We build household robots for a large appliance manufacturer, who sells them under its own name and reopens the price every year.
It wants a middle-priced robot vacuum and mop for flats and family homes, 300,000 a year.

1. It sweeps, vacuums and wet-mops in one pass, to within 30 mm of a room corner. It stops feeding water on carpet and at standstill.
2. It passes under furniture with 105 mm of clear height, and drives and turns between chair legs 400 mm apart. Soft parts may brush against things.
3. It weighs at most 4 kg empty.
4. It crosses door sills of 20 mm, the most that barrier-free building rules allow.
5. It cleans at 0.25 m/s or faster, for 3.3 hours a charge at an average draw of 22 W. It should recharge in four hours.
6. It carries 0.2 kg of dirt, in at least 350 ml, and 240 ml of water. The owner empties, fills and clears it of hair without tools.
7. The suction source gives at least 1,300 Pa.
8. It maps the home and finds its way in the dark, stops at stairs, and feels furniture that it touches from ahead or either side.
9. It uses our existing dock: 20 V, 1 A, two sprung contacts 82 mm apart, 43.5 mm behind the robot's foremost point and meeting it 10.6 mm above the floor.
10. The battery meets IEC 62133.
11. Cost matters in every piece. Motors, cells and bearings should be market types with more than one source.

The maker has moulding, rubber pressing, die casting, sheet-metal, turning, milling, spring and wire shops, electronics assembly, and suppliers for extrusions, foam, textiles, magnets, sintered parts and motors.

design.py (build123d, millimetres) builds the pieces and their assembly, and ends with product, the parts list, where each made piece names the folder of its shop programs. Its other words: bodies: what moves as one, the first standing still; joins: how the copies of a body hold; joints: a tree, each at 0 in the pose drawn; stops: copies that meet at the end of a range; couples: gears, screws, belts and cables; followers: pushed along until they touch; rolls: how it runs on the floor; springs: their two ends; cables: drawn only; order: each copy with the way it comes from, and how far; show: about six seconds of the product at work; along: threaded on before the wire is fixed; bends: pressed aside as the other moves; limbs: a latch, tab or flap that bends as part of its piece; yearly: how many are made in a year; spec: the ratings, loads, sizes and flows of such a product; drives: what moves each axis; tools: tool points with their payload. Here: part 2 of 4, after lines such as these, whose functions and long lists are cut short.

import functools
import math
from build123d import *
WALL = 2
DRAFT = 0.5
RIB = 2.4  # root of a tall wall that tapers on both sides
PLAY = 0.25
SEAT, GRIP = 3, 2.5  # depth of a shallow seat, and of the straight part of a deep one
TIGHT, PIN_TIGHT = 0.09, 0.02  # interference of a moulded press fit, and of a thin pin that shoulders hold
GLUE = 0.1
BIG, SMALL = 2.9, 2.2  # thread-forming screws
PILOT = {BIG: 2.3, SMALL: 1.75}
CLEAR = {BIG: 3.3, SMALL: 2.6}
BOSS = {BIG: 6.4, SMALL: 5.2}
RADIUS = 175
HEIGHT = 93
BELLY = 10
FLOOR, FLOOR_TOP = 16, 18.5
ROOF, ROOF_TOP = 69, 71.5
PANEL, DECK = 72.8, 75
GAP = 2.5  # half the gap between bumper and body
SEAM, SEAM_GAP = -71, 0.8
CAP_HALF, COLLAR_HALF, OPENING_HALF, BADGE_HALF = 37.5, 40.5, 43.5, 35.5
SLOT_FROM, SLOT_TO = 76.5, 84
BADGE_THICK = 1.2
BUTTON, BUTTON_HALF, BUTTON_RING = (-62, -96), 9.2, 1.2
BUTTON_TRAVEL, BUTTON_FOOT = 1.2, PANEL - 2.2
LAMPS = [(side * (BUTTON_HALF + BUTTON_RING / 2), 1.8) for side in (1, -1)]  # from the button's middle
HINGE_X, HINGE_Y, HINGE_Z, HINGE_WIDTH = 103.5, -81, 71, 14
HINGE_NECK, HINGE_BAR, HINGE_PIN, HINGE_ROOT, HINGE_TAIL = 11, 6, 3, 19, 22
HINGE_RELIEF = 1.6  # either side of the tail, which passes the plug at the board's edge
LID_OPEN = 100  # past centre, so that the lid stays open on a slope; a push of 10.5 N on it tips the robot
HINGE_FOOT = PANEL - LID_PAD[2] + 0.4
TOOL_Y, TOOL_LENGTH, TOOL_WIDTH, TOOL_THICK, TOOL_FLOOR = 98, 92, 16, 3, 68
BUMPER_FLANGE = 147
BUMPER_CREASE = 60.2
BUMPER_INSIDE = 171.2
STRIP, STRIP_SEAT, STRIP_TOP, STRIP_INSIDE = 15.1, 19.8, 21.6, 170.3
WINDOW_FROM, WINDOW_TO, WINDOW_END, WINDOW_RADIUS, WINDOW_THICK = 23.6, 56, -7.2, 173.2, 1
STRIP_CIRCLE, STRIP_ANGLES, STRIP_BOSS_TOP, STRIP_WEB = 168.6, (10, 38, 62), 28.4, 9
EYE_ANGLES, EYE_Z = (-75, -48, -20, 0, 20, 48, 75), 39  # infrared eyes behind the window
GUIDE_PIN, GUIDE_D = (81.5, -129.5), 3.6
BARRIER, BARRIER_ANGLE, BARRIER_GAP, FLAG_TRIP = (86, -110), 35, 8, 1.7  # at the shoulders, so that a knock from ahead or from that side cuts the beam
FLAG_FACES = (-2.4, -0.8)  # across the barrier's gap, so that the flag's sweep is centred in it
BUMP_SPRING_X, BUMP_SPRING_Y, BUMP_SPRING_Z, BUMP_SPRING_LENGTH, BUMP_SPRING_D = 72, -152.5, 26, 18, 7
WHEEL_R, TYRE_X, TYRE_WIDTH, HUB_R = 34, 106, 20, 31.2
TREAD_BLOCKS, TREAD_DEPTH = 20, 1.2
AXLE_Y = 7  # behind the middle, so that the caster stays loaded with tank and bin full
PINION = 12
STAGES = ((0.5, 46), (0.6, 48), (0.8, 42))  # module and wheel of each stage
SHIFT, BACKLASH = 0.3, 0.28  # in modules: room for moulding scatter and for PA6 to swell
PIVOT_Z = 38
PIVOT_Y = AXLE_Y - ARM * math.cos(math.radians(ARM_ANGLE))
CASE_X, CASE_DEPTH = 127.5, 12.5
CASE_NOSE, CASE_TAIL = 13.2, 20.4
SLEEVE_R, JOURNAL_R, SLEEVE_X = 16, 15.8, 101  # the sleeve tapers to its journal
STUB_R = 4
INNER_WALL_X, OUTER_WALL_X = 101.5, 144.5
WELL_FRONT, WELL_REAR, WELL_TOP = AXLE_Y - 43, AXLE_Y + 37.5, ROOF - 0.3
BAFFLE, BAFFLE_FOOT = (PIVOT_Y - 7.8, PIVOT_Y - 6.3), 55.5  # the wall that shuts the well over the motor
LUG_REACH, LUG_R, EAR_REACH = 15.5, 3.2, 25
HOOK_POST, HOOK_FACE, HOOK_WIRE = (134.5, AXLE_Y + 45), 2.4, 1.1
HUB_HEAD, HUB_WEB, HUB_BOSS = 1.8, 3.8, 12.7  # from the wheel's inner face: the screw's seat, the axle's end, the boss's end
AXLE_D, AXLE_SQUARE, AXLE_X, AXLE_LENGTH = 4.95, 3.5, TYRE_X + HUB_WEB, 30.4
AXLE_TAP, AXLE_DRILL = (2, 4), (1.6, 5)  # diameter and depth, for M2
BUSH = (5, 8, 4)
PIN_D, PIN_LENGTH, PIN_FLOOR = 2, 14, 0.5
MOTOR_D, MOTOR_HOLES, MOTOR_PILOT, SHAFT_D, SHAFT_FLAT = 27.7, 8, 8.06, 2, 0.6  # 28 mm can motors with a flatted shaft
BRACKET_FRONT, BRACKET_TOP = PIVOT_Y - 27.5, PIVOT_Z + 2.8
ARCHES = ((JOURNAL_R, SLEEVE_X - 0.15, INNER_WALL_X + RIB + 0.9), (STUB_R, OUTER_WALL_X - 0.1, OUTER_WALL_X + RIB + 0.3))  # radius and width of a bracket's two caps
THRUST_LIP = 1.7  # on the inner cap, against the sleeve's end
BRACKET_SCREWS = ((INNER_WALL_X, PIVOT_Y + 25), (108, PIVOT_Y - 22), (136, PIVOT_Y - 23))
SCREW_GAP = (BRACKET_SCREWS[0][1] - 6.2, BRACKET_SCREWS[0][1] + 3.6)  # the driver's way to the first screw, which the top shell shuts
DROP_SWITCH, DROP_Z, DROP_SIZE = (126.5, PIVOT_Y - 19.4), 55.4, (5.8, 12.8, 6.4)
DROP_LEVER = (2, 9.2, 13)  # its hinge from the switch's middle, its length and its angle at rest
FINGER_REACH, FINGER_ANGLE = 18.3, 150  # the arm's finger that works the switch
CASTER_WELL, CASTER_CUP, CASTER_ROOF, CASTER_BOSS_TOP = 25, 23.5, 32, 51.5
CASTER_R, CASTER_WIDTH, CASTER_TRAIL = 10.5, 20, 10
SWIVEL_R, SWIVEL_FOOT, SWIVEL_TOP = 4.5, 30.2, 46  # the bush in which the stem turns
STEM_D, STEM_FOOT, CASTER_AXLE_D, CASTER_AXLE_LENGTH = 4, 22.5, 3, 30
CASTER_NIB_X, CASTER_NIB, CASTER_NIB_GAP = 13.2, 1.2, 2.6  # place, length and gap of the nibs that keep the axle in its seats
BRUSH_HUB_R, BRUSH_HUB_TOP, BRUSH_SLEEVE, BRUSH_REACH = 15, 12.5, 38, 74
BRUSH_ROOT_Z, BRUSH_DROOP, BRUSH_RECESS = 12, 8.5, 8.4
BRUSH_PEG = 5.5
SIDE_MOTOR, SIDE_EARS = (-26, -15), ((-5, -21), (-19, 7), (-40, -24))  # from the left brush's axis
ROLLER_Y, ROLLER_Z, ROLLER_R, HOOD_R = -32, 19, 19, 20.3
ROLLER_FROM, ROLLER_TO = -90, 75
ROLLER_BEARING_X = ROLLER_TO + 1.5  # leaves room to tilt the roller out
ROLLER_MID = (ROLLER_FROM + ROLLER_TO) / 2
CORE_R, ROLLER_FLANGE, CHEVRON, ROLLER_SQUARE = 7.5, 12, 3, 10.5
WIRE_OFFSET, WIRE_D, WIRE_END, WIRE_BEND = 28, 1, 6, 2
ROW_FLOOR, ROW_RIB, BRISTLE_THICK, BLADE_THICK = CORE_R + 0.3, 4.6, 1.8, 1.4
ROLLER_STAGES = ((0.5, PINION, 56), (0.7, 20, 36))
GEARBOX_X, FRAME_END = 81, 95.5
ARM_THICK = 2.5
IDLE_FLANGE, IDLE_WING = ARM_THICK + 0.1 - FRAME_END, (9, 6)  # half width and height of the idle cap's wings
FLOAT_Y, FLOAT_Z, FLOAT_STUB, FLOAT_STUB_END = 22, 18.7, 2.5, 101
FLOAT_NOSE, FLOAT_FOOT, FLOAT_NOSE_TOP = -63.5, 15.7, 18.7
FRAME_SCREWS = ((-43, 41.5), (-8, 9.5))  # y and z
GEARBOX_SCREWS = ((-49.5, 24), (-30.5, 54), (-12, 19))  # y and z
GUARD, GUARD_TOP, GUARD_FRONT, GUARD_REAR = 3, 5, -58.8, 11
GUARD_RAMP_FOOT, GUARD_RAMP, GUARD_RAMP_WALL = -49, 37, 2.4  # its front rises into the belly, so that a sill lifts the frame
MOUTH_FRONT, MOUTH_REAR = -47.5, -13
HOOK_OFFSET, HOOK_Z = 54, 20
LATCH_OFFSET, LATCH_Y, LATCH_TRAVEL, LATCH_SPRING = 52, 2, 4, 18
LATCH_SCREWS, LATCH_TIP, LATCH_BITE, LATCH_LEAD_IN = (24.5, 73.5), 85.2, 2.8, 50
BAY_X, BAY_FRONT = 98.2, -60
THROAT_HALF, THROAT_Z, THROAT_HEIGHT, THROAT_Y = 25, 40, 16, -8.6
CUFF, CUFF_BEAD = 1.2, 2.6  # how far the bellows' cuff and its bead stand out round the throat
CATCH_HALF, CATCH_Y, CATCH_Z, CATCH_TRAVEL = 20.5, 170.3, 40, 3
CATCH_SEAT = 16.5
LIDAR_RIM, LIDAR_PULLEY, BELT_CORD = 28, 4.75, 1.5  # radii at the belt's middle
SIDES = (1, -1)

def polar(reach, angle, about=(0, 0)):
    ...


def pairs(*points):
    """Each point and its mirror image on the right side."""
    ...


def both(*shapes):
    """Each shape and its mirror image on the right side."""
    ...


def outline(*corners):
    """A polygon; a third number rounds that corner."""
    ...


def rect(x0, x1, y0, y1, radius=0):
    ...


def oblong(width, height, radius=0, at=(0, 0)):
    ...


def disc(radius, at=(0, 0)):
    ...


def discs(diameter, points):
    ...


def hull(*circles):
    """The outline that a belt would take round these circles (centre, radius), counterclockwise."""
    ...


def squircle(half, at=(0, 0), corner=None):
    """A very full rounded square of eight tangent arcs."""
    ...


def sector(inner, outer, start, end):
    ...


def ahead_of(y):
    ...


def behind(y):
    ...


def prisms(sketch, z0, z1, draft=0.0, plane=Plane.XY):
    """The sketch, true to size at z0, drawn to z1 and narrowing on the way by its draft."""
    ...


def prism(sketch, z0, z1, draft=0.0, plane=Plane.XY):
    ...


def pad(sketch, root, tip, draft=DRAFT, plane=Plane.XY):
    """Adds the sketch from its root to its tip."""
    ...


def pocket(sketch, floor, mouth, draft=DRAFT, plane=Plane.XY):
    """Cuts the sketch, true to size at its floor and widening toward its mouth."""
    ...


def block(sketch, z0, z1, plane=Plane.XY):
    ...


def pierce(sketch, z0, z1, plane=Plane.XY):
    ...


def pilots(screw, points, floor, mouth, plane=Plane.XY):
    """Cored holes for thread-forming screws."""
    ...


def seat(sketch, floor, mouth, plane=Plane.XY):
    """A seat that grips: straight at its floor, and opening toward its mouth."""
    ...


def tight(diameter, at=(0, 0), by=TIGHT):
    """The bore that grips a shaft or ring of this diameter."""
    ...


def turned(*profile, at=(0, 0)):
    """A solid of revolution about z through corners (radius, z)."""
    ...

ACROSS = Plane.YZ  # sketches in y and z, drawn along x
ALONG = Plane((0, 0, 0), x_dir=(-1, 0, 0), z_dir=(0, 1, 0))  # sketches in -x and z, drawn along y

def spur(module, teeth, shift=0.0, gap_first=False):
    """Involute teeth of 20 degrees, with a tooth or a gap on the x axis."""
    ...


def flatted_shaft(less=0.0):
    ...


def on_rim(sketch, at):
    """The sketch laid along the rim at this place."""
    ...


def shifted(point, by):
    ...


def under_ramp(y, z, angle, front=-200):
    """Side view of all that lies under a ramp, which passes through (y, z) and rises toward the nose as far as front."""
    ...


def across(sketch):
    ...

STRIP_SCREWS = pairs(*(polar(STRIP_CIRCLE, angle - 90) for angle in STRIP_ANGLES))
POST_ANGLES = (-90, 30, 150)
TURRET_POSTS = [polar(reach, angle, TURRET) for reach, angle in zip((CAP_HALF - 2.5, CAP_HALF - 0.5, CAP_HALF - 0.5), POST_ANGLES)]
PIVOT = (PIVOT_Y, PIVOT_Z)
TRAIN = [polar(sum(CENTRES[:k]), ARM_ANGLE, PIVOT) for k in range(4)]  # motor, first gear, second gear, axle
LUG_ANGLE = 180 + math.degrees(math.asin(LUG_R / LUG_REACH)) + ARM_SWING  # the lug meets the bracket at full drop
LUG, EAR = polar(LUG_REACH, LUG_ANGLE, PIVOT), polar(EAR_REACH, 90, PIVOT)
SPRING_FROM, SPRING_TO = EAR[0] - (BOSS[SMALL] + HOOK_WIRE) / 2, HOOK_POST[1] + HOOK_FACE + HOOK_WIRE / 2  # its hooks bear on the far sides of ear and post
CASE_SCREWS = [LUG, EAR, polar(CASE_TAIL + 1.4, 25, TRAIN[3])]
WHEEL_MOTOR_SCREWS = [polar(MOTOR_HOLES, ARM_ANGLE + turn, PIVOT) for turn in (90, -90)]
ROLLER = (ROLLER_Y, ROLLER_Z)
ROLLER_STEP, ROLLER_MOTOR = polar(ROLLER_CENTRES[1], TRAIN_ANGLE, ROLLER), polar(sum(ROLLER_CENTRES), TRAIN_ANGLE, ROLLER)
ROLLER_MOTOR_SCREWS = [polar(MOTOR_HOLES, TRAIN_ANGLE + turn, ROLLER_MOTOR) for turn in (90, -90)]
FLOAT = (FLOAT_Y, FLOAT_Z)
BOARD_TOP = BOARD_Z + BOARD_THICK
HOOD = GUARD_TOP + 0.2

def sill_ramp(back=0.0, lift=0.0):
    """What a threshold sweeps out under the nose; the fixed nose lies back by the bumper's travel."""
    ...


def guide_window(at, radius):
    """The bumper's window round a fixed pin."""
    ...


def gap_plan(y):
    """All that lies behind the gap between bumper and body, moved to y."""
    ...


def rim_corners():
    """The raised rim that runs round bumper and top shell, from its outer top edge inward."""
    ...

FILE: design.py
def make_lid_hinge():
    """A gooseneck that lifts the lid clear of the deck; its tail stops under the top shell. x is the robot's y, and z the hinge's axis."""
    under, outer, stop_face, r = HINGE_FOOT - HINGE_Z, HINGE_NECK + HINGE_BAR, ROOF - HINGE_Z, HINGE_PIN / 2
    with BuildPart() as hinge:
        arm = outline((0, r), (outer - 0.2, r), (outer - 0.2, stop_face), (HINGE_TAIL, stop_face), (HINGE_TAIL, -5), (9, -5), (0, -r)).rotate(Axis.Z, -LID_OPEN)
        neck = (sector(HINGE_NECK, outer, -LID_OPEN, 20) & ahead_of(under)) + rect(HINGE_NECK + 1, HINGE_ROOT, -2, under) + arm + disc(r)
        hollow = sector(HINGE_NECK + 1.4, outer - 1.4, -LID_OPEN - 5, -4) + rect(5.5, outer - 1.6, -2.6, 0.1).rotate(Axis.Z, -LID_OPEN)
        tail = rect(7, HINGE_TAIL + 1, -HINGE_BAR, stop_face + PLAY).rotate(Axis.Z, -LID_OPEN)
        for side in SIDES:
            pad(neck, 0, side * HINGE_WIDTH / 2, 1)
            pocket(hollow, side * 1.5, side * HINGE_WIDTH / 2, 1)
            pocket(tail, side * (HINGE_WIDTH / 2 - HINGE_RELIEF), side * HINGE_WIDTH / 2, 1)
            pad(disc(r - 0.05), side * HINGE_WIDTH / 2, side * (HINGE_WIDTH / 2 + 3))
    return hinge.part


def make_turret_cover():
    posts = [shifted(at, (0, -SEAM)) for at in TURRET_POSTS]
    top = HEIGHT - BADGE_THICK + 0.4
    with BuildPart() as cover:
        pad(squircle(CAP_HALF), SLOT_TO, top, 2)
        chamfer(cover.edges().group_by(Axis.Z)[-1], 1)
        pocket(squircle(CAP_HALF - 2.4), top - 2.4, SLOT_TO, 2)
        pierce(squircle(BADGE_HALF + 0.1), top - 0.4, top)
        add(prism(squircle(COLLAR_HALF), ROOF_TOP, SLOT_FROM, 6) - prism(squircle(CAP_HALF + 0.2), SLOT_FROM, ROOF_TOP, -1))
        # Each post is a web from the shell up to the cap's roof, blended into cap and collar
        flare = prism(squircle(COLLAR_HALF - 0.9), SLOT_FROM, SLOT_TO, 15) + prism(squircle(COLLAR_HALF - 1.5), ROOF_TOP, SLOT_FROM)
        inside = prism(squircle(CAP_HALF - 0.3), ROOF_TOP, top)
        blends = rect(-3.6, 3.6, SLOT_FROM, SLOT_TO) - both(rect(2.1, 12, SLOT_FROM, SLOT_TO, 2.5))
        for angle in POST_ANGLES:
            web, outward = rect(LIDAR_RIM + 4, 50, -2.35, 2.35).rotate(Axis.Z, angle), Plane((0, 0, 0), x_dir=(*polar(1, angle + 90), 0), z_dir=(*polar(1, angle), 0))
            add([prism(web, top - 2.4, ROOF_TOP, DRAFT) & inside, (prism(web, ROOF_TOP, SLOT_TO, DRAFT) & flare) - inside])
            add(prism(blends, CAP_HALF - 5, 50, plane=outward) & prism(squircle(CAP_HALF - 0.2) - squircle(CAP_HALF - 2.2), SLOT_TO - 2.5, SLOT_TO))
            add((prism(blends, CAP_HALF - 5, 50, plane=outward) & flare & prism(disc(50), SLOT_FROM, SLOT_FROM + 2.5)) - prism(squircle(CAP_HALF + 0.3), 0, top))
        pilots(SMALL, posts, SLOT_TO + 3, ROOF_TOP)
    return cover.part


def make_badge():
    with BuildPart() as badge:
        block(squircle(BADGE_HALF), 0, 0.9)
        pad(squircle(BADGE_HALF), 0.9, BADGE_THICK, 80)  # its broad bevel
    return badge.part


def make_light_guide():
    with BuildPart() as guide:
        block(squircle(BUTTON_HALF + BUTTON_RING - GLUE / 2), PANEL, DECK)
        block(squircle(BUTTON_HALF + BUTTON_RING + 1.6), PANEL - 1, PANEL)
        pierce(squircle(BUTTON_HALF + 0.1), PANEL - 1, DECK)
    return guide.part


SWITCH_TOP = BOARD_TOP + 5  # a 6 x 6 x 5 tactile switch


def make_button():
    with BuildPart() as button:
        pad(squircle(BUTTON_HALF - 0.1), PANEL - 1, DECK, 1)
        chamfer(button.edges().group_by(Axis.Z)[-1], 0.3)
        pad(squircle(BUTTON_HALF + 1.2), BUTTON_FOOT, PANEL - 1, 1)  # flange and stem
        pocket(squircle(BUTTON_HALF - 1.8), PANEL, BUTTON_FOOT, 1)
        pierce([oblong(2.4, 4, 0, (x + math.copysign(0.6, x), y)) for x, y in LAMPS], BUTTON_FOOT, PANEL - 1)  # lets the light through
        pad(disc(1.7), PANEL, SWITCH_TOP, 1)
    return button.part

def make_cleaning_tool():
    half = TOOL_LENGTH / 2
    with BuildPart() as tool:
        block(oblong(TOOL_LENGTH, TOOL_WIDTH, 3), 0, TOOL_THICK)
        pierce([*(oblong(12, 1.4, 0, (half - 5, y)) for y in (-4.5, -1.5, 1.5, 4.5)), outline((12 - half, 9), (20 - half, 9), (8 - half, -2, 1))], 0, TOOL_THICK)
        pierce(oblong(44, TOOL_WIDTH - 5, 3), 1.8, TOOL_THICK)
    return tool.part


# Bumper

def make_bumper():
    with BuildPart() as bumper:
        add(turned((BUMPER_INSIDE, STRIP), (RADIUS - 1, STRIP), (RADIUS - 0.6, BUMPER_CREASE - 0.6), (RADIUS, BUMPER_CREASE), *rim_corners(), (BUMPER_FLANGE, ROOF_TOP), (BUMPER_FLANGE, ROOF),
                   (RADIUS - 6.4, ROOF), (RADIUS - 5.2, PANEL), (BUMPER_INSIDE - 0.52, PANEL)))
        for mouth in (STRIP, DECK):
            pocket(gap_plan(-GAP), BUMPER_CREASE, mouth)
        # The window's recess, and the room for the strip that closes it
        recess = outline((-200, 0), (WINDOW_END + 0.7, 0), (WINDOW_END + 0.1, WINDOW_TO + 0.2, 3), (-200, WINDOW_TO + 0.2))
        add(prism(recess, -200, 200, plane=ACROSS) - prism(disc(WINDOW_RADIUS - 0.05), WINDOW_TO + 0.2, 0, DRAFT), mode=Mode.SUBTRACT)
        pierce(ahead_of(WINDOW_END + 0.1), STRIP, STRIP_TOP)
        pocket([on_rim(oblong(24 if abs(angle) > 60 else 12, 6), polar(BUMPER_INSIDE + 0.5, angle - 90)) for angle in EYE_ANGLES], EYE_Z + 4, STRIP)
        # Bosses for the strip, seats for the springs and flags for the light barriers
        within = disc(BUMPER_INSIDE + 0.6)
        pad([hull((at, BOSS[SMALL] / 2), ((at[0], at[1] - STRIP_WEB), BOSS[SMALL] / 2)) & within for at in STRIP_SCREWS], STRIP_BOSS_TOP, STRIP_TOP, 1)
        pad(both(rect(BUMP_SPRING_X - 4, BUMP_SPRING_X + 4, -170, BUMP_SPRING_Y) & within), BUMP_SPRING_Z + 4, BUMP_SPRING_Z - 4)
        block(discs(BUMP_SPRING_D - 2.2, pairs((BUMP_SPRING_X, BUMP_SPRING_Z))), BUMP_SPRING_Y - 0.5, BUMP_SPRING_Y + 4, ALONG)
        block([oblong(10, 30, 0, at) & within - disc(RADIUS - 8) for at in [*STRIP_SCREWS, *pairs((BUMP_SPRING_X, BUMP_SPRING_Y))]], ROOF, PANEL - 1.5)
        block([oblong(10, 30, 0, at) & within - disc(RADIUS - 6) for at in [*STRIP_SCREWS, *pairs((BUMP_SPRING_X, BUMP_SPRING_Y))]], ROOF, PANEL + 0.2)
        flag = prism(rect(*FLAG_FACES, -FLAG_TRIP - 9, -FLAG_TRIP).rotate(Axis.Z, BARRIER_ANGLE).translate((*BARRIER, 0)), ROOF, BOARD_TOP + 3, DRAFT)
        add(both(flag - prism(disc(BUMPER_FLANGE), ROOF - 0.4, ROOF)))
        pierce([guide_window(at, GUIDE_D / 2 + 0.05) for at in pairs(GUIDE_PIN)], ROOF, ROOF_TOP)
        pilots(SMALL, STRIP_SCREWS, STRIP_BOSS_TOP - 1.2, STRIP_TOP)
    return bumper.part


def make_bumper_window():
    with BuildPart() as window:  # infrared-passing sheet, cut flat and formed round
        block(disc(WINDOW_RADIUS + WINDOW_THICK) - disc(WINDOW_RADIUS), WINDOW_FROM, WINDOW_TO)
        add(prism(rect(-200, WINDOW_END, WINDOW_FROM, WINDOW_TO, 3), -200, 200, plane=ACROSS), mode=Mode.INTERSECT)
    return window.part


def make_bumper_strip():
    """Its skirt hides the screws, and is ramped at the nose to ride up on a sill."""
    top = WINDOW_FROM - 0.1
    with BuildPart() as strip:
        add(turned((STRIP_INSIDE, STRIP_SEAT), (RADIUS - 2.7, STRIP_SEAT), (RADIUS - 2.5, STRIP), (RADIUS - 0.7, STRIP, 1), (RADIUS - 0.6, top), (WINDOW_RADIUS - 0.1, top), (WINDOW_RADIUS - 0.2, STRIP_TOP), (STRIP_INSIDE, STRIP_TOP)))
        pierce(behind(WINDOW_END - 0.1), 0, ROOF)
        add(sill_ramp(), mode=Mode.SUBTRACT)
        block(discs(BOSS[SMALL] + 0.6, STRIP_SCREWS), STRIP_SEAT, STRIP_TOP)
        pierce(discs(CLEAR[SMALL], STRIP_SCREWS), STRIP_SEAT, STRIP_TOP)
    return strip.part


def make_infrared_strip():
    with BuildPart() as strip:
        add(turned((BUMPER_INSIDE - 1.5, EYE_Z - 6), (BUMPER_INSIDE - 0.18, EYE_Z - 6), (BUMPER_INSIDE - 0.3, EYE_Z + 7), (BUMPER_INSIDE - 1.5, EYE_Z + 7)))
        add(prism(sector(160, RADIUS, EYE_ANGLES[0] - 94, EYE_ANGLES[-1] - 86), 0, ROOF), mode=Mode.INTERSECT)
        block([on_rim(oblong(7, 2.4), polar(BUMPER_INSIDE + 0.2, angle - 90)) for angle in EYE_ANGLES], EYE_Z - 2.5, EYE_Z + 2.5)
    return strip.part


def coil(outer, wire, length):
    with BuildPart() as spring:
        block(disc(outer / 2) - disc(outer / 2 - wire), 0, length)
    return spring.part


# Outer diameter, wire and fitted length of each spring
BUMPER_SPRING = (BUMP_SPRING_D, 0.5, BUMP_SPRING_LENGTH)
SUSPENSION_SPRING = (8, HOOK_WIRE, SPRING_TO - SPRING_FROM)
GUARD_SPRING = (4.6, 0.5, LATCH_SPRING)
CATCH_SPRING = (4, 0.5, CATCH_Z - CATCH_SEAT)


def make_bumper_spring():
    return coil(*BUMPER_SPRING)


def make_suspension_spring():
    """The eyes of its two hooks are crossed: one takes the arm's ear, the other the chassis' post."""
    outer, wire, length = SUSPENSION_SPRING
    eye, inset = outer / 2 - wire, (outer - wire) / 2
    with BuildPart() as spring:
        add(coil(*SUSPENSION_SPRING))
        pierce(disc(eye, (0, inset)), -outer, outer, ALONG)
        pierce(disc(eye, (0, length - inset)), -outer, outer, ACROSS)
    return spring.part


def make_latch_spring():
    return coil(*GUARD_SPRING)


def make_catch_spring():
    return coil(*CATCH_SPRING)


# Wheel modules. In the cases x is the robot's y, y its z, and z runs outward from the motor's face.

def handed(part, side, about=Plane.XY):
    with BuildPart() as piece:
        add(part if side > 0 else mirror(part, about, mode=Mode.PRIVATE))
    return piece.part


def arm_outline(grow=0.0):
    return hull((PIVOT, CASE_NOSE + grow), (TRAIN[3], CASE_TAIL + grow))


def arm_lugs(grow=0.0):
    """The stop lug ahead of the pivot and the boss behind the axle."""
    return [hull((LUG, LUG_R + grow), (polar(10, LUG_ANGLE, PIVOT), 2 + grow)), disc(BOSS[SMALL] / 2 + 0.2 + grow, CASE_SCREWS[2])]


def arm_ear():
    return hull((PIVOT, 9), (EAR, 4.5))


@functools.cache
def gear_case():
    boss = -8.5
    with BuildPart() as case:
        finger = hull((polar(12, FINGER_ANGLE, PIVOT), 3), (polar(FINGER_REACH, FINGER_ANGLE, PIVOT), 1.3))
        pad(arm_outline() + arm_lugs() + arm_ear() + disc(SLEEVE_R, PIVOT) + finger, 0, WALL, 1)
        pad([arm_outline() + arm_lugs(), disc(BOSS[SMALL] / 2, EAR)], 0, CASE_DEPTH, 1)
        pad(disc(SLEEVE_R, PIVOT), 0, SLEEVE_X - CASE_X)
        pad(disc(BUSH[1] / 2 + WALL, TRAIN[3]), 0, boss, 1)
        pocket(arm_outline(-WALL), WALL, CASE_DEPTH, 1)
        pocket(disc(MOTOR_D / 2 + 0.1, PIVOT), 0, SLEEVE_X - CASE_X)
        seat(tight(BUSH[1], TRAIN[3]), boss + BUSH[2], boss)
        pocket(disc(BUSH[0] / 2 + 0.7, TRAIN[3]), 0, boss, 1)
        pierce([disc(BUSH[0] / 2 + 0.7, TRAIN[3]), disc(MOTOR_PILOT / 2, PIVOT), *discs(2.8, WHEEL_MOTOR_SCREWS)], 0, WALL)
        pierce([tight(PIN_D, at, PIN_TIGHT) for at in TRAIN[1:3]], PIN_FLOOR, WALL)
        pierce(discs(PIN_D / 2, TRAIN[1:3]), 0, WALL)
        pilots(SMALL, CASE_SCREWS, WALL + 2, CASE_DEPTH)
    return case.part


@functools.cache
def gear_cover():
    top = CASE_DEPTH + WALL
    with BuildPart() as cover:
        block(arm_outline(-0.1) + arm_lugs(-0.2) + arm_ear(), CASE_DEPTH, top)
        block(arm_outline(-WALL - 0.05) - arm_outline(-WALL - 0.65) - rect(PIVOT_Y + 4, AXLE_Y - 6, 0, 100), CASE_DEPTH, CASE_DEPTH - 0.6)
        pad(disc(BUSH[1] / 2 + 1.8, TRAIN[3]), CASE_DEPTH, CASE_DEPTH - 3.5, 1)
        pad(disc(1.6, PIVOT), CASE_DEPTH, WALL + PINION_WIDTH + 0.8, 1)  # keeps the pinion on its shaft
        block([disc(STUB_R + 2, PIVOT), *discs(6, TRAIN[1:3]), disc(9, TRAIN[3])], top, top + 1)
        block(disc(STUB_R + 2, PIVOT), top, OUTER_WALL_X - CASE_X - 0.1)
        block(disc(STUB_R, PIVOT), top, OUTER_WALL_X + RIB - CASE_X)
        pocket(disc(STUB_R - 1.8, PIVOT), top, OUTER_WALL_X + RIB - CASE_X, 1)
        seat(tight(BUSH[1], TRAIN[3]), CASE_DEPTH - 3.5 + BUSH[2], CASE_DEPTH - 3.5)
        pierce([tight(PIN_D, at, PIN_TIGHT) for at in TRAIN[1:3]], CASE_DEPTH, PIN_FLOOR + PIN_LENGTH + 0.1)
        pierce(discs(CLEAR[SMALL], CASE_SCREWS), CASE_DEPTH, top)
    return cover.part


def make_left_gear_case():
    return handed(gear_case(), 1)


def make_right_gear_case():
    return handed(gear_case(), -1)


def make_left_gear_cover():
    return handed(gear_cover(), 1)


def make_right_gear_cover():
    return handed(gear_cover(), -1)


@functools.cache
def wheel_bracket():
    """Caps both saddles of an arm and locates it sideways, ends its drop, shuts the front of the wheel well and carries the wheel-drop switch."""
    (_, left, inner), (_, outer, right) = ARCHES
    top = BRACKET_TOP
    with BuildPart() as bracket:
        plan = outline((left, BRACKET_FRONT, 2), (140, BRACKET_FRONT, 2), (right, PIVOT_Y - 20), (right, PIVOT_Y + 9), (outer, PIVOT_Y + 9), (outer, PIVOT_Y - 14),
                       (CASE_X + 3, PIVOT_Y - 14), (CASE_X + 3, PIVOT_Y - 17.6), (inner, PIVOT_Y - 17.6), (inner, BRACKET_SCREWS[0][1]), (left, BRACKET_SCREWS[0][1]))
        pad(plan + disc(3.3, BRACKET_SCREWS[0]), PIVOT_Z, top, 1)
        rib = outline((CASE_X + 4, -16.3), (outer, -16.3), (right - 0.3, -14.6), (right - 0.3, -4), (outer + 0.2, -4), (outer + 0.2, -14.3), (CASE_X + 4, -14.3))
        pad(rib.translate((0, PIVOT_Y, 0)), top, top + 4, 1)
        slope = outline((BRACKET_FRONT, top), (BAFFLE[1], top), (BAFFLE[1], BAFFLE_FOOT + 5), (BRACKET_FRONT, top + 2))  # ties the inner cap to the front screws, under the lid hinge's sweep
        add(prism(rect(INNER_WALL_X, INNER_WALL_X + RIB, BRACKET_FRONT + 1.5, BAFFLE[1]), top, WELL_TOP, DRAFT) & across(slope))
        pad([rect(INNER_WALL_X, INNER_WALL_X + RIB, BAFFLE[0], SCREW_GAP[0]), rect(OUTER_WALL_X, OUTER_WALL_X + RIB, BAFFLE[0], PIVOT_Y + 8.9)], top, WELL_TOP)
        pad(rect(INNER_WALL_X + 1, OUTER_WALL_X + 1, *BAFFLE), BAFFLE_FOOT, WELL_TOP)
        block([rect(INNER_WALL_X + 1, inner, *BAFFLE), rect(outer, OUTER_WALL_X + 1, *BAFFLE)], PIVOT_Z, BAFFLE_FOOT)
        for (radius, x0, x1), lip in zip(ARCHES, (THRUST_LIP, 0)):
            add(prism(disc(radius + 3, PIVOT), x0 - lip, x1, plane=ACROSS) & prism(rect(x0 - lip, x1, BRACKET_FRONT, 0), PIVOT_Z, ROOF, 1))
            pierce(disc(radius + 0.15, PIVOT), x0, x1, ACROSS)
        pierce(disc(JOURNAL_R - 1.6, PIVOT), left - THRUST_LIP, left, ACROSS)
        pedestal = shifted(DROP_SWITCH, (0, -3.6))
        pad(oblong(9, 8.6, 1, pedestal), top, DROP_Z + 2.5)
        pocket(oblong(4.6, 4.2, 0.5, pedestal), DROP_Z - WALL, PIVOT_Z, 1)
        pierce(oblong(*(size + GLUE for size in DROP_SIZE[:2]), 0, DROP_SWITCH), DROP_Z, ROOF)
        pierce(discs(CLEAR[BIG], BRACKET_SCREWS), PIVOT_Z, top)
    return bracket.part


def make_left_wheel_bracket():
    return handed(wheel_bracket(), 1, Plane.YZ)


def make_right_wheel_bracket():
    return handed(wheel_bracket(), -1, Plane.YZ)


# Gears stand on z = 0, the inner face of their case's plate.
GEAR_FROM, GEAR_TO = 0.25, CASE_DEPTH - WALL - 0.25
GEAR_BORE = PIN_D + 0.1
PINION_WIDTH, FIRST_STEP, SECOND_STEP, ROLLER_GEAR_STEP = 4.4, 4.4, 5.5, 5.7  # steps: where a wheel meets its pinion
LAST_FACE, LAST_TOP = 0.6, 5.1


def make_pinion():
    with BuildPart() as pinion:
        block(spur(STAGES[0][0], PINION, SHIFT), 0, PINION_WIDTH)
        pierce(flatted_shaft(PIN_TIGHT), 0, PINION_WIDTH)  # the flat drives it, and the flat's end and the cover hold it
    return pinion.part


def make_first_gear():
    with BuildPart() as gear:
        block(spur(*STAGES[0], -SHIFT, True), 0.8, FIRST_STEP)
        pierce(disc(9) - disc(3), 0.8, 2.4)
        block(disc(2.6), GEAR_FROM, 0.8)
        block(spur(STAGES[1][0], PINION, SHIFT), FIRST_STEP, GEAR_TO)
        pierce(disc(GEAR_BORE / 2), 0, GEAR_TO)
    return gear.part


def make_second_gear():
    with BuildPart() as gear:
        block(spur(*STAGES[1], -SHIFT, True), SECOND_STEP, 9.5)
        pierce(disc(11.4) - disc(3), 7.5, 9.5)
        block(disc(2.6), 9.5, GEAR_TO)
        block(spur(STAGES[2][0], PINION, SHIFT), GEAR_FROM, SECOND_STEP)
        pierce(disc(GEAR_BORE / 2), 0, GEAR_TO)
    return gear.part


def make_axle_gear():
    with BuildPart() as gear:
        block(spur(*STAGES[2], -SHIFT, True), LAST_FACE, LAST_TOP)
        pierce(disc(13.2) - disc(5), 2.8, LAST_TOP)
        block(disc(4.6), GEAR_FROM, 6.75)
        pierce(tight(AXLE_D), 0, 7)
    return gear.part


AXLE_FLATS = HUB_BOSS - HUB_WEB + 0.1
AXLE_KNURL = (CASE_X + WALL + 1 - AXLE_X, CASE_X + WALL + 6.5 - AXLE_X)


def make_axle(tapped=True):
    with BuildPart() as axle:  # square in the hub, knurled in the gear
        add(turned((0, 0), (AXLE_D / 2 - 0.4, 0), (AXLE_D / 2, 0.4), (AXLE_D / 2, AXLE_LENGTH - 0.4), (AXLE_D / 2 - 0.4, AXLE_LENGTH), (0, AXLE_LENGTH)))
        pierce(disc(AXLE_D) - oblong(AXLE_SQUARE, AXLE_SQUARE), 0, AXLE_FLATS)
        for diameter, depth in (AXLE_TAP, AXLE_DRILL) if tapped else ():
            pierce(disc(diameter / 2), 0, depth)
    return axle.part


def make_bush():
    with BuildPart() as bush:
        block(disc(BUSH[1] / 2) - disc(BUSH[0] / 2), 0, BUSH[2])
        chamfer(bush.edges().filter_by(GeomType.CIRCLE), 0.2)
    return bush.part


def make_wheel_hub():
    with BuildPart() as hub:
        pad(disc(HUB_R), TYRE_WIDTH, 0)
        pocket(disc(HUB_R - 2.4), WALL, TYRE_WIDTH, 1)
        pad(disc(4.6), WALL, HUB_BOSS, 1)
        pad([rect(4, HUB_R - 2, -0.8, 0.8).rotate(Axis.Z, 60 * k) for k in range(6)], WALL, HUB_BOSS - 2, 1)
        pocket(oblong(AXLE_SQUARE - PIN_TIGHT, AXLE_SQUARE - PIN_TIGHT), HUB_WEB, HUB_BOSS)
        pierce(disc(2.3), 0, HUB_HEAD)
        pierce(disc(1.2), HUB_HEAD, HUB_WEB)
    return hub.part


def make_tyre():
    third, step, root = TYRE_WIDTH / 3, 360 / TREAD_BLOCKS, WHEEL_R - TREAD_DEPTH
    with BuildPart() as tyre:
        add(turned((HUB_R - 1, 0), (WHEEL_R - 0.8, 0), (WHEEL_R, 2), (WHEEL_R, TYRE_WIDTH - 2), (WHEEL_R - 0.8, TYRE_WIDTH), (HUB_R - 1, TYRE_WIDTH)))
        add(prism(disc(HUB_R), TYRE_WIDTH, 0, DRAFT), mode=Mode.SUBTRACT)
        for row in (1, 2):
            pierce(disc(WHEEL_R + 1) - disc(root), row * third - 0.5, row * third + 0.5)
        for row in (0, 2):
            pierce([rect(root + 0.1, WHEEL_R + 1, -0.8, 0.8).rotate(Axis.Z, step * (k + 0.25)) for k in range(TREAD_BLOCKS)], row * third, (row + 1) * third)
        # The middle row's blocks have rounded ends
        waist = oblong(4, third, 0, (0, TYRE_WIDTH / 2)) - discs(11, [(end * 6.1, TYRE_WIDTH / 2) for end in SIDES])
        add([prism(waist, root + 0.1, WHEEL_R + 1, plane=ACROSS).rotate(Axis.Z, step * (k + 0.75)) for k in range(TREAD_BLOCKS)], mode=Mode.SUBTRACT)
    return tyre.part


def can_motor(diameter, length, holes, thread, tail=0.0):
    """A brushed can motor under z = 0, with two tapped holes on its y axis; tail: room for an encoder."""
    with BuildPart() as motor:
        block(disc(diameter / 2), -length, 0)
        fillet(motor.edges().group_by(Axis.Z)[-1], 1)
        block(disc(4 if diameter > 25 else 3.1), 0, 1.6)
        if tail:
            block(disc(diameter / 2 - 1) - disc(6.6), -length - tail, -length)
        else:
            block(discs(2, [(9, 0), (-9, 0)]), -length - 2, -length)
        pierce(disc(diameter / 2 - 3), 2 - length, -4.5)
        pierce(disc(SHAFT_D / 2 + 0.03), -length, 2)
        pierce(discs(thread, [(0, holes), (0, -holes)]), -3.5, 0)
    return motor.part


def armature(diameter, length, shaft, tail=0.0):
    with BuildPart() as rotor:
        block(disc(SHAFT_D / 2), -length - tail, shaft - 4.6)
        block(flatted_shaft(), shaft - 4.6, shaft)
        block(disc(diameter / 2 - 3.4), 2.1 - length, -4.6)
        if tail:
            block(disc(6), -length - tail, -length - 1.5)  # the encoder's eight-pole magnet
    return rotor.part


def make_drop_switch():
    with BuildPart() as switch:
        block(oblong(*DROP_SIZE[:2]), 0, DROP_SIZE[2])
    return switch.part


def make_drop_lever():
    """The arm's finger lifts it by 1.5 in the last 7 mm of the wheel's drop, so that a sill doesn't trip it."""
    with BuildPart() as lever:
        root, length, angle = DROP_LEVER
        block(rect(0, length, -0.3, 0).rotate(Axis.Z, -angle).translate((root, 0, 0)), -DROP_SIZE[0] / 2, DROP_SIZE[0] / 2, ACROSS)
    return lever.part


# Caster

def make_caster_cup():
    """A dome that is shallow enough to ride up on a sill; the roller's axle snaps past nibs into two blind seats, whose ends hold it lengthwise."""
    room = lambda grow: rect(-CASTER_WIDTH / 2 - 0.5 - grow, CASTER_WIDTH / 2 + 0.5 + grow, -3.6 - grow, 40, 3 + grow)
    dome = lambda wall: turned((0, 5.5 + wall), (9.5 - wall / 4, 5.5 + wall, 22 - wall), (CASTER_CUP - 0.3 - wall, 13.4 + 0.6 * wall, 3 - wall), (CASTER_CUP - wall, CASTER_ROOF - 2), (0, CASTER_ROOF - 2))
    slot = lambda width: oblong(2 * CASTER_CUP, width, 0, (0, CASTER_TRAIL))
    seat_end = CASTER_AXLE_LENGTH / 2 + PLAY
    with BuildPart() as cup:
        add(dome(0))
        add(dome(WALL) - prism(room(WALL), STEM_FOOT + WALL, 0, -DRAFT), mode=Mode.SUBTRACT)
        pad(both(rect(CASTER_WIDTH / 2, seat_end + 0.75, CASTER_TRAIL - 3.8, CASTER_TRAIL + 3.8, 1)), CASTER_R + 4, CASTER_R - 3.2, 1)
        pad(disc(STEM_D / 2 + 2.4), STEM_FOOT + WALL, SWIVEL_FOOT)
        pocket(room(0), STEM_FOOT, 0)
        pierce(tight(STEM_D), STEM_FOOT, SWIVEL_FOOT)
        pierce(tight(CASTER_AXLE_D, (CASTER_TRAIL, CASTER_R), PIN_TIGHT), -seat_end, seat_end, ACROSS)
        pocket(slot(CASTER_NIB_GAP), CASTER_R, 0, 5)
        pocket(slot(CASTER_AXLE_D - PIN_TIGHT) - both(oblong(CASTER_NIB, 2 * CASTER_AXLE_D, 0, (CASTER_NIB_X, CASTER_TRAIL))), CASTER_R, 0, 5)
    return cup.part


def make_caster_bush():
    """Two barbed fingers hold it in the chassis; their barbs slope both ways, so that a pull frees the whole caster."""
    r, catch = SWIVEL_R, CASTER_BOSS_TOP
    with BuildPart() as bush:
        add(turned((0, SWIVEL_FOOT), (3, SWIVEL_FOOT), (3.3, CASTER_ROOF - 1.2), (r + 2, CASTER_ROOF - 1.2), (r + 2, CASTER_ROOF), (r + 0.05, CASTER_ROOF), (r - 0.1, SWIVEL_TOP), (0, SWIVEL_TOP)))
        fingers = turned((r - 0.9, SWIVEL_TOP), (r - 0.1, SWIVEL_TOP), (r - 0.1, catch), (r + 0.4, catch + 0.5), (r - 0.2, catch + 2.4), (r - 0.9, catch + 2.4))
        add(fingers & prism(oblong(4, 20), SWIVEL_TOP, ROOF, 1))
        pierce(disc(STEM_D / 2 + 0.06), SWIVEL_FOOT, SWIVEL_FOOT + GRIP)
        pocket(disc(STEM_D / 2 + 0.06), SWIVEL_TOP, SWIVEL_FOOT + GRIP)
    return bush.part


def make_caster_roller():
    half = CASTER_WIDTH / 2
    with BuildPart() as roller:
        with BuildSketch(Plane.XZ):
            with BuildLine():
                ThreePointArc((CASTER_R - 2, -half), (CASTER_R, 0), (CASTER_R - 2, half))
                Polyline((CASTER_R - 2, half), (0, half), (0, -half), (CASTER_R - 2, -half))
            make_face()
        revolve()
        for end in SIDES:
            pocket(disc(CASTER_R - 3.8) - disc(CASTER_AXLE_D / 2 + 1.9), end, end * half)
            pocket(disc(CASTER_AXLE_D / 2 + 0.08), 0, end * half)
    return roller.part


STEM_GROOVE, STEM_TOP = SWIVEL_TOP + 0.2, SWIVEL_TOP + 3
STEM_HEAD, CLIP_SEAT = (3.3, 1.2), (3.2, 0.65)  # radius and height; diameter and width for a DIN 6799 clip 3.2


def make_caster_stem():
    r, foot = STEM_D / 2, STEM_FOOT - STEM_HEAD[1]
    with BuildPart() as stem:
        add(turned((0, foot), (STEM_HEAD[0], foot, 0.3), (STEM_HEAD[0], STEM_FOOT), (r, STEM_FOOT), (r, STEM_TOP - 0.4), (r - 0.4, STEM_TOP), (0, STEM_TOP)))
        pierce(disc(STEM_D) - disc(CLIP_SEAT[0] / 2), STEM_GROOVE, STEM_GROOVE + CLIP_SEAT[1])
    return stem.part


# Side brushes
BRUSH_ARM = Plane((0, 0, BRUSH_ROOT_Z), x_dir=(0, 1, 0), z_dir=(math.cos(math.radians(BRUSH_DROOP)), 0, -math.sin(math.radians(BRUSH_DROOP))))  # z runs out along an arm
TUFT_ROOT, TUFT_D, SLEEVE_D = BRUSH_SLEEVE - 7, 2.6, 4.6
BRUSH_ARMS = (0, 120, 240)
ARM_NOTCH, ARM_RING = 8, 10  # floor of the hub's notches, and top of the ring that ties the arms together


def hub_hollow():
    return turned((6, 5.4), (7, 5.4), (BRUSH_HUB_R - 1.9, 8.5), (BRUSH_HUB_R - 1.8, BRUSH_HUB_TOP), (5.8, BRUSH_HUB_TOP))


def make_brush_hub():
    with BuildPart() as hub:
        add(turned((0, 3.5), (7, 3.5, 4), (BRUSH_HUB_R, 7.6, 2), (BRUSH_HUB_R - 0.1, BRUSH_HUB_TOP), (0, BRUSH_HUB_TOP)))
        add(hub_hollow(), mode=Mode.SUBTRACT)
        pocket(disc(BRUSH_RECESS / 2), ARM_NOTCH, 3, 1)
        pocket(oblong(BRUSH_PEG + 0.1, BRUSH_PEG + 0.1), ARM_NOTCH, BRUSH_HUB_TOP)
        pocket([rect(8, BRUSH_HUB_R + 1, -SLEEVE_D / 2, SLEEVE_D / 2).rotate(Axis.Z, angle) for angle in BRUSH_ARMS], ARM_NOTCH, BRUSH_HUB_TOP, 1)
    return hub.part


def make_tuft():
    """A bundle of nylon bristles along z, which fans out toward its tip."""
    with BuildPart() as tuft:
        for z, width, height in ((BRUSH_SLEEVE + 0.5, TUFT_D - 0.1, TUFT_D - 0.2), (BRUSH_SLEEVE + 14, 3.6, 2.4), (BRUSH_REACH + 0.5, 8.5, 1.8)):
            with BuildSketch(Plane.XY.offset(z)):
                Ellipse(width / 2, height / 2)
        loft(ruled=True)
        block(disc(TUFT_D / 2), TUFT_ROOT, BRUSH_SLEEVE + 0.6)
    return tuft.part


def make_brush_arms():
    with BuildPart() as arms:
        add(hub_hollow())
        pierce(disc(BRUSH_HUB_R), ARM_RING, BRUSH_HUB_TOP)
        pad([rect(9, BRUSH_HUB_R + 0.6, -SLEEVE_D / 2, SLEEVE_D / 2).rotate(Axis.Z, angle) for angle in BRUSH_ARMS], ARM_NOTCH, BRUSH_HUB_TOP - 0.5, -1)
        sleeve = turned((0, BRUSH_HUB_R - 1), (SLEEVE_D / 2 - 0.4, BRUSH_HUB_R - 1), (SLEEVE_D / 2 - 0.5, TUFT_ROOT - 3), (SLEEVE_D / 2, TUFT_ROOT - 1), (SLEEVE_D / 2, BRUSH_SLEEVE), (TUFT_D / 2, BRUSH_SLEEVE), (TUFT_D / 2, TUFT_ROOT), (0, TUFT_ROOT))
        add([sleeve.moved(Location(BRUSH_ARM)).rotate(Axis.Z, angle) for angle in BRUSH_ARMS])
        add(make_brush_hub(), mode=Mode.SUBTRACT)
    return arms.part


@functools.cache
def side_drive():
    """A flat spur gearbox of 50:1 under an upright motor, on three ears."""
    ears = FLOOR_TOP + 7.5
    with BuildPart() as drive:
        block(hull(((0, 0), 9.8), (SIDE_MOTOR, 12.6)), FLOOR_TOP + 0.3, ears + 4.5)
        block([hull((at, 3.6), ((0.55 * at[0] + 0.45 * (-16), 0.55 * at[1] + 0.45 * (-9)), 3.6)) for at in SIDE_EARS], ears, ears + WALL)
        block(disc(12.2, SIDE_MOTOR), ears + 4.5, ears + 23)
        block([disc(3, SIDE_MOTOR), *discs(2, [shifted(SIDE_MOTOR, (0, y)) for y in (-8, 8)])], ears + 23, ears + 24.5)
        block(disc(5.8), FLOOR, FLOOR_TOP + 0.3)
        pierce(disc(4.05), FLOOR, FLOOR_TOP + 1)
        pierce(disc(8.2), FLOOR_TOP + 1, ears - 2.4)
        pierce(discs(CLEAR[BIG], SIDE_EARS), ears, ears + WALL)
    return drive.part


def make_side_output():
    with BuildPart() as output:
        block(disc(8), FLOOR_TOP + 1.1, FLOOR_TOP + 5)
        block(disc(4), BRUSH_HUB_TOP, FLOOR_TOP + 1.1)
        block(oblong(BRUSH_PEG, BRUSH_PEG, 0.5), 5, BRUSH_HUB_TOP)
        half = BRUSH_PEG / 2  # the split peg snaps through the hub; its barbs slope both ways, so that a pull frees the brush
        add(both(prism(outline((half - 0.2, 5), (half + 0.6, ARM_NOTCH - 0.7), (half, ARM_NOTCH - 0.1), (half - 0.2, ARM_NOTCH - 0.1)), -1.8, 1.8, plane=Plane.XZ)))
        pierce(oblong(2.4, 10), 5, FLOOR - 0.5)
    return output.part


# Main roller, floating frame and guard

def hood_section(grow=0.0):
    half, top = HOOD_R + grow, ROLLER_Z + HOOD_R + grow
    return outline((ROLLER_Y - half - 0.3, HOOD), (ROLLER_Y + half + 0.3, HOOD), (ROLLER_Y + half - 0.2, top, half - 0.6), (ROLLER_Y - half + 0.2, top, half - 0.6))


def throat(grow=0.0):
    """Section of the air's way from the brush frame to the bin."""
    return oblong(2 * THROAT_HALF + 2 * grow, THROAT_HEIGHT + 2 * grow, 4 + grow)


def cuff_seat():
    return throat(CUFF).translate((0, THROAT_Z, 0))


def float_arm():
    """Side view of an arm, from the nose that ends the float to the pivot."""
    nose = outline((FLOAT_NOSE, FLOAT_FOOT), (ROLLER_Y, FLOAT_FOOT), (ROLLER_Y, FLOOR + 11), (-52, FLOOR + 11), (BAY_FRONT + 0.8, FLOAT_NOSE_TOP), (FLOAT_NOSE, FLOAT_NOSE_TOP))
    return nose + hull(((-14, FLOAT_Z + 1.5), 6), (FLOAT, 4.2))


def guard_ramp(lift=0.0):
    """Side view of all that lies under the ramp at the guard's front."""
    return under_ramp(GUARD_RAMP_FOOT, GUARD + lift, GUARD_RAMP, GUARD_FRONT - 0.2)


def guard_section(top=GUARD_TOP):
    """Side view of the guard, and of the skid under the roller's gears."""
    return ((rect(GUARD_FRONT, GUARD_REAR, GUARD, top) + guard_ramp(GUARD_RAMP_WALL)) & rect(GUARD_FRONT, GUARD_REAR, GUARD, ROOF)) - guard_ramp()

def make_brush_frame():
    end = ARM_THICK - FRAME_END
    with BuildPart() as frame:
        block(hood_section(WALL), -FRAME_END, GEARBOX_X, ACROSS)
        add([arm & prism(rect(-FLOAT_STUB_END, end, -100, 100), FLOAT_FOOT, ROOF, 1) for arm in prisms(float_arm(), -FRAME_END, end, plane=ACROSS)])
        block(disc(FLOAT_STUB, FLOAT), -FLOAT_STUB_END, -FRAME_END, ACROSS)
        pad(rect(-THROAT_HALF - 8, THROAT_HALF + 8, ROLLER_Y - 6, THROAT_Y, 2), HOOD, THROAT_Z + THROAT_HEIGHT / 2 + 5)
        block([disc(2.7, (y, z)) + rect(y - 2.7, y + 2.7, z - 4.3, z) for y, z in FRAME_SCREWS], GEARBOX_X - 7, GEARBOX_X, ACROSS)
        pad([oblong(12, 3.6, 0, (ROLLER_MID + side * HOOK_OFFSET, GUARD_FRONT + 3.6)) for side in SIDES], HOOD, HOOK_Z)
        for inner, high in ((LATCH_TIP - LATCH_BITE, WALL), (LATCH_TIP + 0.3, WALL + 3)):  # the ledges for the latches, each with a rib
            block([ledge.translate((ROLLER_MID, 0, 0)) for ledge in both(rect(inner, LATCH_TIP + 2.3, LATCH_Y - 13.2, LATCH_Y + 5.2))], HOOD, HOOD + high)
        add(across(guard_ramp(GUARD_RAMP_WALL + 0.2)), mode=Mode.SUBTRACT)
        add(prism(hood_section(), -FRAME_END, GEARBOX_X, plane=ACROSS) & prism(rect(end, 100, -100, 100), ROLLER_Z + HOOD_R + 0.2, 0, -DRAFT), mode=Mode.SUBTRACT)
        pocket(rect(-THROAT_HALF - 5.6, THROAT_HALF + 5.6, ROLLER_Y - 3.6, THROAT_Y - 2.4, 1), THROAT_Z + THROAT_HEIGHT / 2 + 3, HOOD)
        pierce(cuff_seat(), THROAT_Y - 3, THROAT_Y + 1, ALONG)
        pierce(idle_slot(0.1), -FRAME_END, end, ACROSS)
        pierce(discs(PILOT[SMALL], FRAME_SCREWS), GEARBOX_X - 5.6, GEARBOX_X, ACROSS)
    return frame.part


def idle_slot(grow=0.0):
    return disc(6 + grow, ROLLER) + rect(ROLLER_Y - 6 - grow, ROLLER_Y + 6 + grow, HOOD, ROLLER_Z)


def make_idle_cap():
    """z is the robot's x. Once its low wings are out of the frame, the roller slides off its square."""
    with BuildPart() as cap:
        block(idle_slot(), -FRAME_END, IDLE_FLANGE)
        block(idle_slot() + rect(ROLLER_Y - IDLE_WING[0], ROLLER_Y + IDLE_WING[0], HOOD, HOOD + IDLE_WING[1]), IDLE_FLANGE, ROLLER_FROM - 1)
        block(disc(3.3, ROLLER), ROLLER_FROM - 1, ROLLER_FROM)
        block(disc((5 + TIGHT) / 2, ROLLER), ROLLER_FROM, ROLLER_FROM + 5)  # for a bearing 685
        pierce(idle_slot(-1.8) & behind(HOOD + 1.8), -FRAME_END, IDLE_FLANGE - 0.2)
        pocket(disc(0.9, ROLLER), ROLLER_FROM + 3.6, -FRAME_END)
    return cap.part


def gearbox_outline(grow=0.0):
    return hull((ROLLER, 15.9 + grow), (ROLLER_STEP, 17.2 + grow)) + hull((ROLLER_STEP, 17.2 + grow), (ROLLER_MOTOR, CASE_NOSE + grow))


def make_roller_case():
    """x is the robot's y, y its z, and z runs outward from the motor's face."""
    skid, bosses = guard_section(), discs(BOSS[SMALL] + 0.4, GEARBOX_SCREWS)
    mouth = ROLLER_BEARING_X - GEARBOX_X
    with BuildPart() as case:
        block(gearbox_outline() + bosses + skid + hood_section(WALL) + rect(GUARD_FRONT + 4, -5, GUARD, HOOD + 1) + discs(6.4, FRAME_SCREWS) - guard_ramp(), 0, WALL)
        pad(gearbox_outline() + bosses + skid, WALL, CASE_DEPTH, 1)
        pad(disc(14, ROLLER), 0, mouth, 1)
        pocket(gearbox_outline(-WALL), WALL, CASE_DEPTH, 1)
        seat(tight(24, ROLLER), mouth + 5, mouth)  # for a bearing 6802
        pierce(tight(PIN_D, ROLLER_STEP, PIN_TIGHT), PIN_FLOOR, WALL)
        pierce([disc(10.6, ROLLER), disc(MOTOR_PILOT / 2, ROLLER_MOTOR), disc(PIN_D / 4, ROLLER_STEP), *discs(2.8, ROLLER_MOTOR_SCREWS), *discs(CLEAR[SMALL], FRAME_SCREWS)], 0, WALL)
        pilots(SMALL, GEARBOX_SCREWS, WALL + 2, CASE_DEPTH)
    return case.part


def make_roller_cover():
    top = CASE_DEPTH + WALL
    with BuildPart() as cover:
        block(gearbox_outline(-0.1) + discs(BOSS[SMALL] + 0.4, GEARBOX_SCREWS) + float_arm() + guard_section(GUARD_TOP + 2), CASE_DEPTH, top)
        block(disc(FLOAT_STUB, FLOAT), top, FLOAT_STUB_END - GEARBOX_X)
        block(disc(3, ROLLER_STEP), top, top + 1)
        pierce(tight(PIN_D, ROLLER_STEP, PIN_TIGHT), CASE_DEPTH, PIN_FLOOR + PIN_LENGTH + 0.1)
        pierce(discs(CLEAR[SMALL], GEARBOX_SCREWS), CASE_DEPTH, top)
    return cover.part


def make_step_gear():
    with BuildPart() as gear:
        block(spur(ROLLER_STAGES[0][0], ROLLER_STAGES[0][2], -SHIFT, True), ROLLER_GEAR_STEP, 9.5)
        block(spur(*ROLLER_STAGES[1][:2]), 0.8, ROLLER_GEAR_STEP)
        pierce(disc(11.2) - disc(2.8), 7.6, 9.5)
        pierce(disc(4.4) - disc(2.8), 0.8, 5.4)
        block(disc(2.6), GEAR_FROM, GEAR_TO)
        pierce(disc(GEAR_BORE / 2), 0, GEAR_TO)
    return gear.part


def make_roller_gear():
    bearing = ROLLER_BEARING_X - GEARBOX_X - WALL
    with BuildPart() as gear:
        block(spur(ROLLER_STAGES[1][0], ROLLER_STAGES[1][2], gap_first=True), LAST_FACE, LAST_TOP)
        block(disc(8.6), bearing + 5, LAST_FACE)
        block(disc((15 + TIGHT) / 2), bearing, bearing + 5)  # for a bearing 6802
        pad(oblong(ROLLER_SQUARE, ROLLER_SQUARE, 0.9), bearing, bearing - 4.5, 0.6)
        pad(oblong(ROLLER_SQUARE - 0.1, ROLLER_SQUARE - 0.1, 0.9), bearing - 4.5, bearing - 7, 10)  # the taper lets the roller tilt on and off
        add(turned((0, bearing - 5), (3, bearing - 5), (3.4, bearing + 2), (5.2, bearing + 2), (5.3, 2.6), (9.2, 2.6), (9.3, LAST_TOP), (0, LAST_TOP)), mode=Mode.SUBTRACT)
    return gear.part


def chevron(width, inset=4.0):
    """Plan of a row on the roller."""
    half = (ROLLER_TO - ROLLER_FROM) / 2 - inset  # a shallow V in place of a helical one, so that the core leaves a mould of two halves
    spine = [(-half, -CHEVRON), (0, CHEVRON), (half, -CHEVRON)]
    return outline(*((x, y - width / 2) for x, y in spine), *((x, y + width / 2) for x, y in spine[::-1]))


def roller_bores():
    """What the mould's two slides form: the square socket of the driven end, the seat for a bearing 685, and the bore."""
    half = (ROLLER_TO - ROLLER_FROM) / 2
    driven = prism(disc(5.1), half, 0, DRAFT, ACROSS) + prism(oblong(ROLLER_SQUARE + 0.05, ROLLER_SQUARE + 0.05, 0.5), half - 7.5, half, -DRAFT, ACROSS)
    return driven, prism(disc(5.1), -half, 0, DRAFT, ACROSS) + prism(tight(11), -half, 5 - half, plane=ACROSS)


def make_roller_core():
    half, top = (ROLLER_TO - ROLLER_FROM) / 2, CORE_R + 3
    with BuildPart() as core:
        profile = [(ROLLER_FLANGE, half), (ROLLER_FLANGE, half - 1.8), (9.4, half - 2), (9.2, half - 8), (CORE_R, half - 11)]
        add(turned((0, -half), *((r, -z) for r, z in profile), *profile[::-1], (0, half)).rotate(Axis.Y, 90))
        # Four ribs, slotted for bristle rows and blades in turn
        rib = prism(chevron(ROW_RIB, 12), top, 3, -1)
        add([rib.rotate(Axis.X, 90 * k) for k in range(4)])
        add([*(prism(chevron(width, 13.5), ROW_FLOOR, top).rotate(Axis.X, 90 * k) for k, width in enumerate(2 * (BRISTLE_THICK, BLADE_THICK))), *roller_bores()], mode=Mode.SUBTRACT)
    return core.part


def roller_row(width, slits):
    """A row of the roller, trimmed round to touch the floor and notched for the guard's wires."""
    with BuildPart() as row:
        block(chevron(width, 13.5), ROW_FLOOR, ROLLER_R)
        add(prism(disc(ROLLER_R), -100, 100, plane=ACROSS), mode=Mode.INTERSECT)
        pierce([oblong(WIRE_D + 2, 20, 0, (side * WIRE_OFFSET, 0)) for side in SIDES] + [oblong(1.2, 20, 0, (x, 0)) for x in slits], ROLLER_R - 5.5, ROLLER_R)
    return row.part


def make_bristle_row():
    return roller_row(BRISTLE_THICK, ())


def make_roller_blade():
    return roller_row(BLADE_THICK, (-2 * WIRE_OFFSET, 0, 2 * WIRE_OFFSET))


LATCH_Z = HOOD + WALL + 0.1  # underside of the latches' bolts
LATCH_BOLT, LATCH_PEG = 3, 2.4
LATCH_POSTS = [(ROLLER_MID + side * x, LATCH_Y) for side in SIDES for x in LATCH_SCREWS]
WIRES = [(ROLLER_MID + side * WIRE_OFFSET, 0, 0) for side in SIDES]
WIRE_Z = (GUARD + GUARD_TOP) / 2
WIRE_KNEE = GUARD_RAMP_FOOT + (GUARD + GUARD_RAMP_WALL / 2 - WIRE_Z) / math.tan(math.radians(GUARD_RAMP))


def hook_windows(grow=0.0):
    return [rect(ROLLER_MID + side * HOOK_OFFSET - 5, ROLLER_MID + side * HOOK_OFFSET + 5, GUARD_FRONT + 1.6 - grow, GUARD_FRONT + 3.4) for side in SIDES]


def make_guard():
    window = lambda grow: [oblong(38.4 + LATCH_TRAVEL + grow, 12.4 + grow, 2.2, (ROLLER_MID + side * (LATCH_OFFSET - LATCH_TRAVEL / 2), LATCH_Y)) for side in SIDES]
    marks = [oblong(8, 1.1, 0, (ROLLER_MID + side * (LATCH_OFFSET + along), LATCH_Y + y)) for side in SIDES for along in (-33.5, 29) for y in (-2.2, 0, 2.2)]
    with BuildPart() as guard:
        block(guard_section() - outline((GUARD_REAR - 3, GUARD), (GUARD_REAR, GUARD), (GUARD_REAR, GUARD + 0.9)), -FRAME_END - 1.5, GEARBOX_X - 0.3, ACROSS)
        pierce(marks, GUARD, GUARD + 0.4)  # ribbed patches either side of each latch
        block(window(2.8), GUARD_TOP, LATCH_Z - 0.1)
        pad(discs(4.4, LATCH_POSTS), GUARD_TOP, LATCH_Z + LATCH_BOLT + 0.2)
        pad(oblong(16, 8.4, 0, (ROLLER_MID, LATCH_Y)) - [oblong(10, GUARD_SPRING[0] + 0.4, 0, (ROLLER_MID + side * 6.5, LATCH_Y)) for side in SIDES], GUARD_TOP, LATCH_Z + 3.5)
        hook = outline((GUARD_FRONT, BELLY + 1), (GUARD_FRONT + 1.6, BELLY + 1), (GUARD_FRONT + 1.6, HOOK_Z + 0.1), (GUARD_FRONT + 2.6, HOOK_Z + 0.1), (GUARD_FRONT + 1.4, HOOK_Z + 2.6), (GUARD_FRONT + 0.3, HOOK_Z + 2.6))
        for side in SIDES:
            block(hook, ROLLER_MID + side * HOOK_OFFSET - 5, ROLLER_MID + side * HOOK_OFFSET + 5, ACROSS)
            block(oblong(10, 1.6, 0, (ROLLER_MID + side * HOOK_OFFSET, hood_section(WALL).bounding_box().max.X + 0.9)), GUARD_TOP, GUARD_TOP + 2)  # holds the hook on its ledge
        pierce([rect(ROLLER_FROM, ROLLER_TO + 2, MOUTH_FRONT, MOUTH_REAR, 1.5), *window(0)], GUARD, LATCH_Z)
        pocket(hook_windows(), HOOK_Z, GUARD, 1)
        pilots(SMALL, LATCH_POSTS, GUARD + 1, LATCH_Z + LATCH_BOLT + 0.2)
        add([make_guard_wire().moved(Pos(at)) for at in WIRES], mode=Mode.SUBTRACT)
    return guard.part


def make_guard_wire():
    """Its front end is bent up into the guard's ramp."""
    knee = (WIRE_KNEE, WIRE_Z)
    with BuildPart() as wire:
        with BuildLine() as path:
            FilletPolyline([(0, *at) for at in ((MOUTH_REAR + WIRE_END, WIRE_Z), knee, polar(WIRE_END, 180 - GUARD_RAMP, knee))], radius=WIRE_BEND)
        with BuildSketch(Plane(path.line @ 0, z_dir=path.line % 0)):
            Circle(WIRE_D / 2)
        sweep()
    return wire.part


LIP_SECTION = ((0, GUARD), (0, GUARD - 0.6), (4, GUARD - 0.9), (7.3, 0.1), (7.8, 0.6), (4.4, GUARD))  # from the mouth's rear edge


def make_guard_lip():
    """Trails on the floor behind the roller."""
    with BuildPart() as lip:
        block(outline(*LIP_SECTION), ROLLER_FROM, ROLLER_TO, ACROSS)
    return lip.part


def make_guard_latch():
    """x runs outward from the guard's middle. It slides under a washer at each end."""
    top, tail, run = LATCH_Z + LATCH_BOLT, 1.5 + LATCH_SPRING, LATCH_BITE + 0.2
    crest = LATCH_Z + 0.6 + run * math.tan(math.radians(LATCH_LEAD_IN))
    with BuildPart() as latch:
        block(rect(tail, LATCH_OFFSET + 20, -7.4, 7.4, 1) + rect(LATCH_OFFSET, LATCH_TIP - run, -4.5, 4.5), LATCH_Z, top)
        block(rect(tail - 3, tail, -LATCH_PEG / 2, LATCH_PEG / 2), LATCH_Z, LATCH_Z + LATCH_PEG)
        block(outline((LATCH_TIP - run - 1, LATCH_Z), (LATCH_TIP, LATCH_Z), (LATCH_TIP, LATCH_Z + 0.6), (LATCH_TIP - run, crest), (LATCH_TIP - run - 1, crest)), -4.5, 4.5, Plane.XZ)  # the bolt
        pad(oblong(38, 12, 2, (LATCH_OFFSET, 0)), LATCH_Z, GUARD + 0.2)
        pocket(oblong(13, 14, 1.5, (LATCH_OFFSET, 0)), LATCH_Z - 0.6, GUARD, 2)  # the finger's notch; it is open at the front too, so that one piece serves both sides
        pocket([oblong(8.6, 8.4, 1, (LATCH_OFFSET + side * 12.8, 0)) for side in SIDES], GUARD + 2, top)
        pierce([hull(((x, 0), 2.3), ((x + LATCH_TRAVEL, 0), 2.3)) for x in LATCH_SCREWS], LATCH_Z, top)
    return latch.part
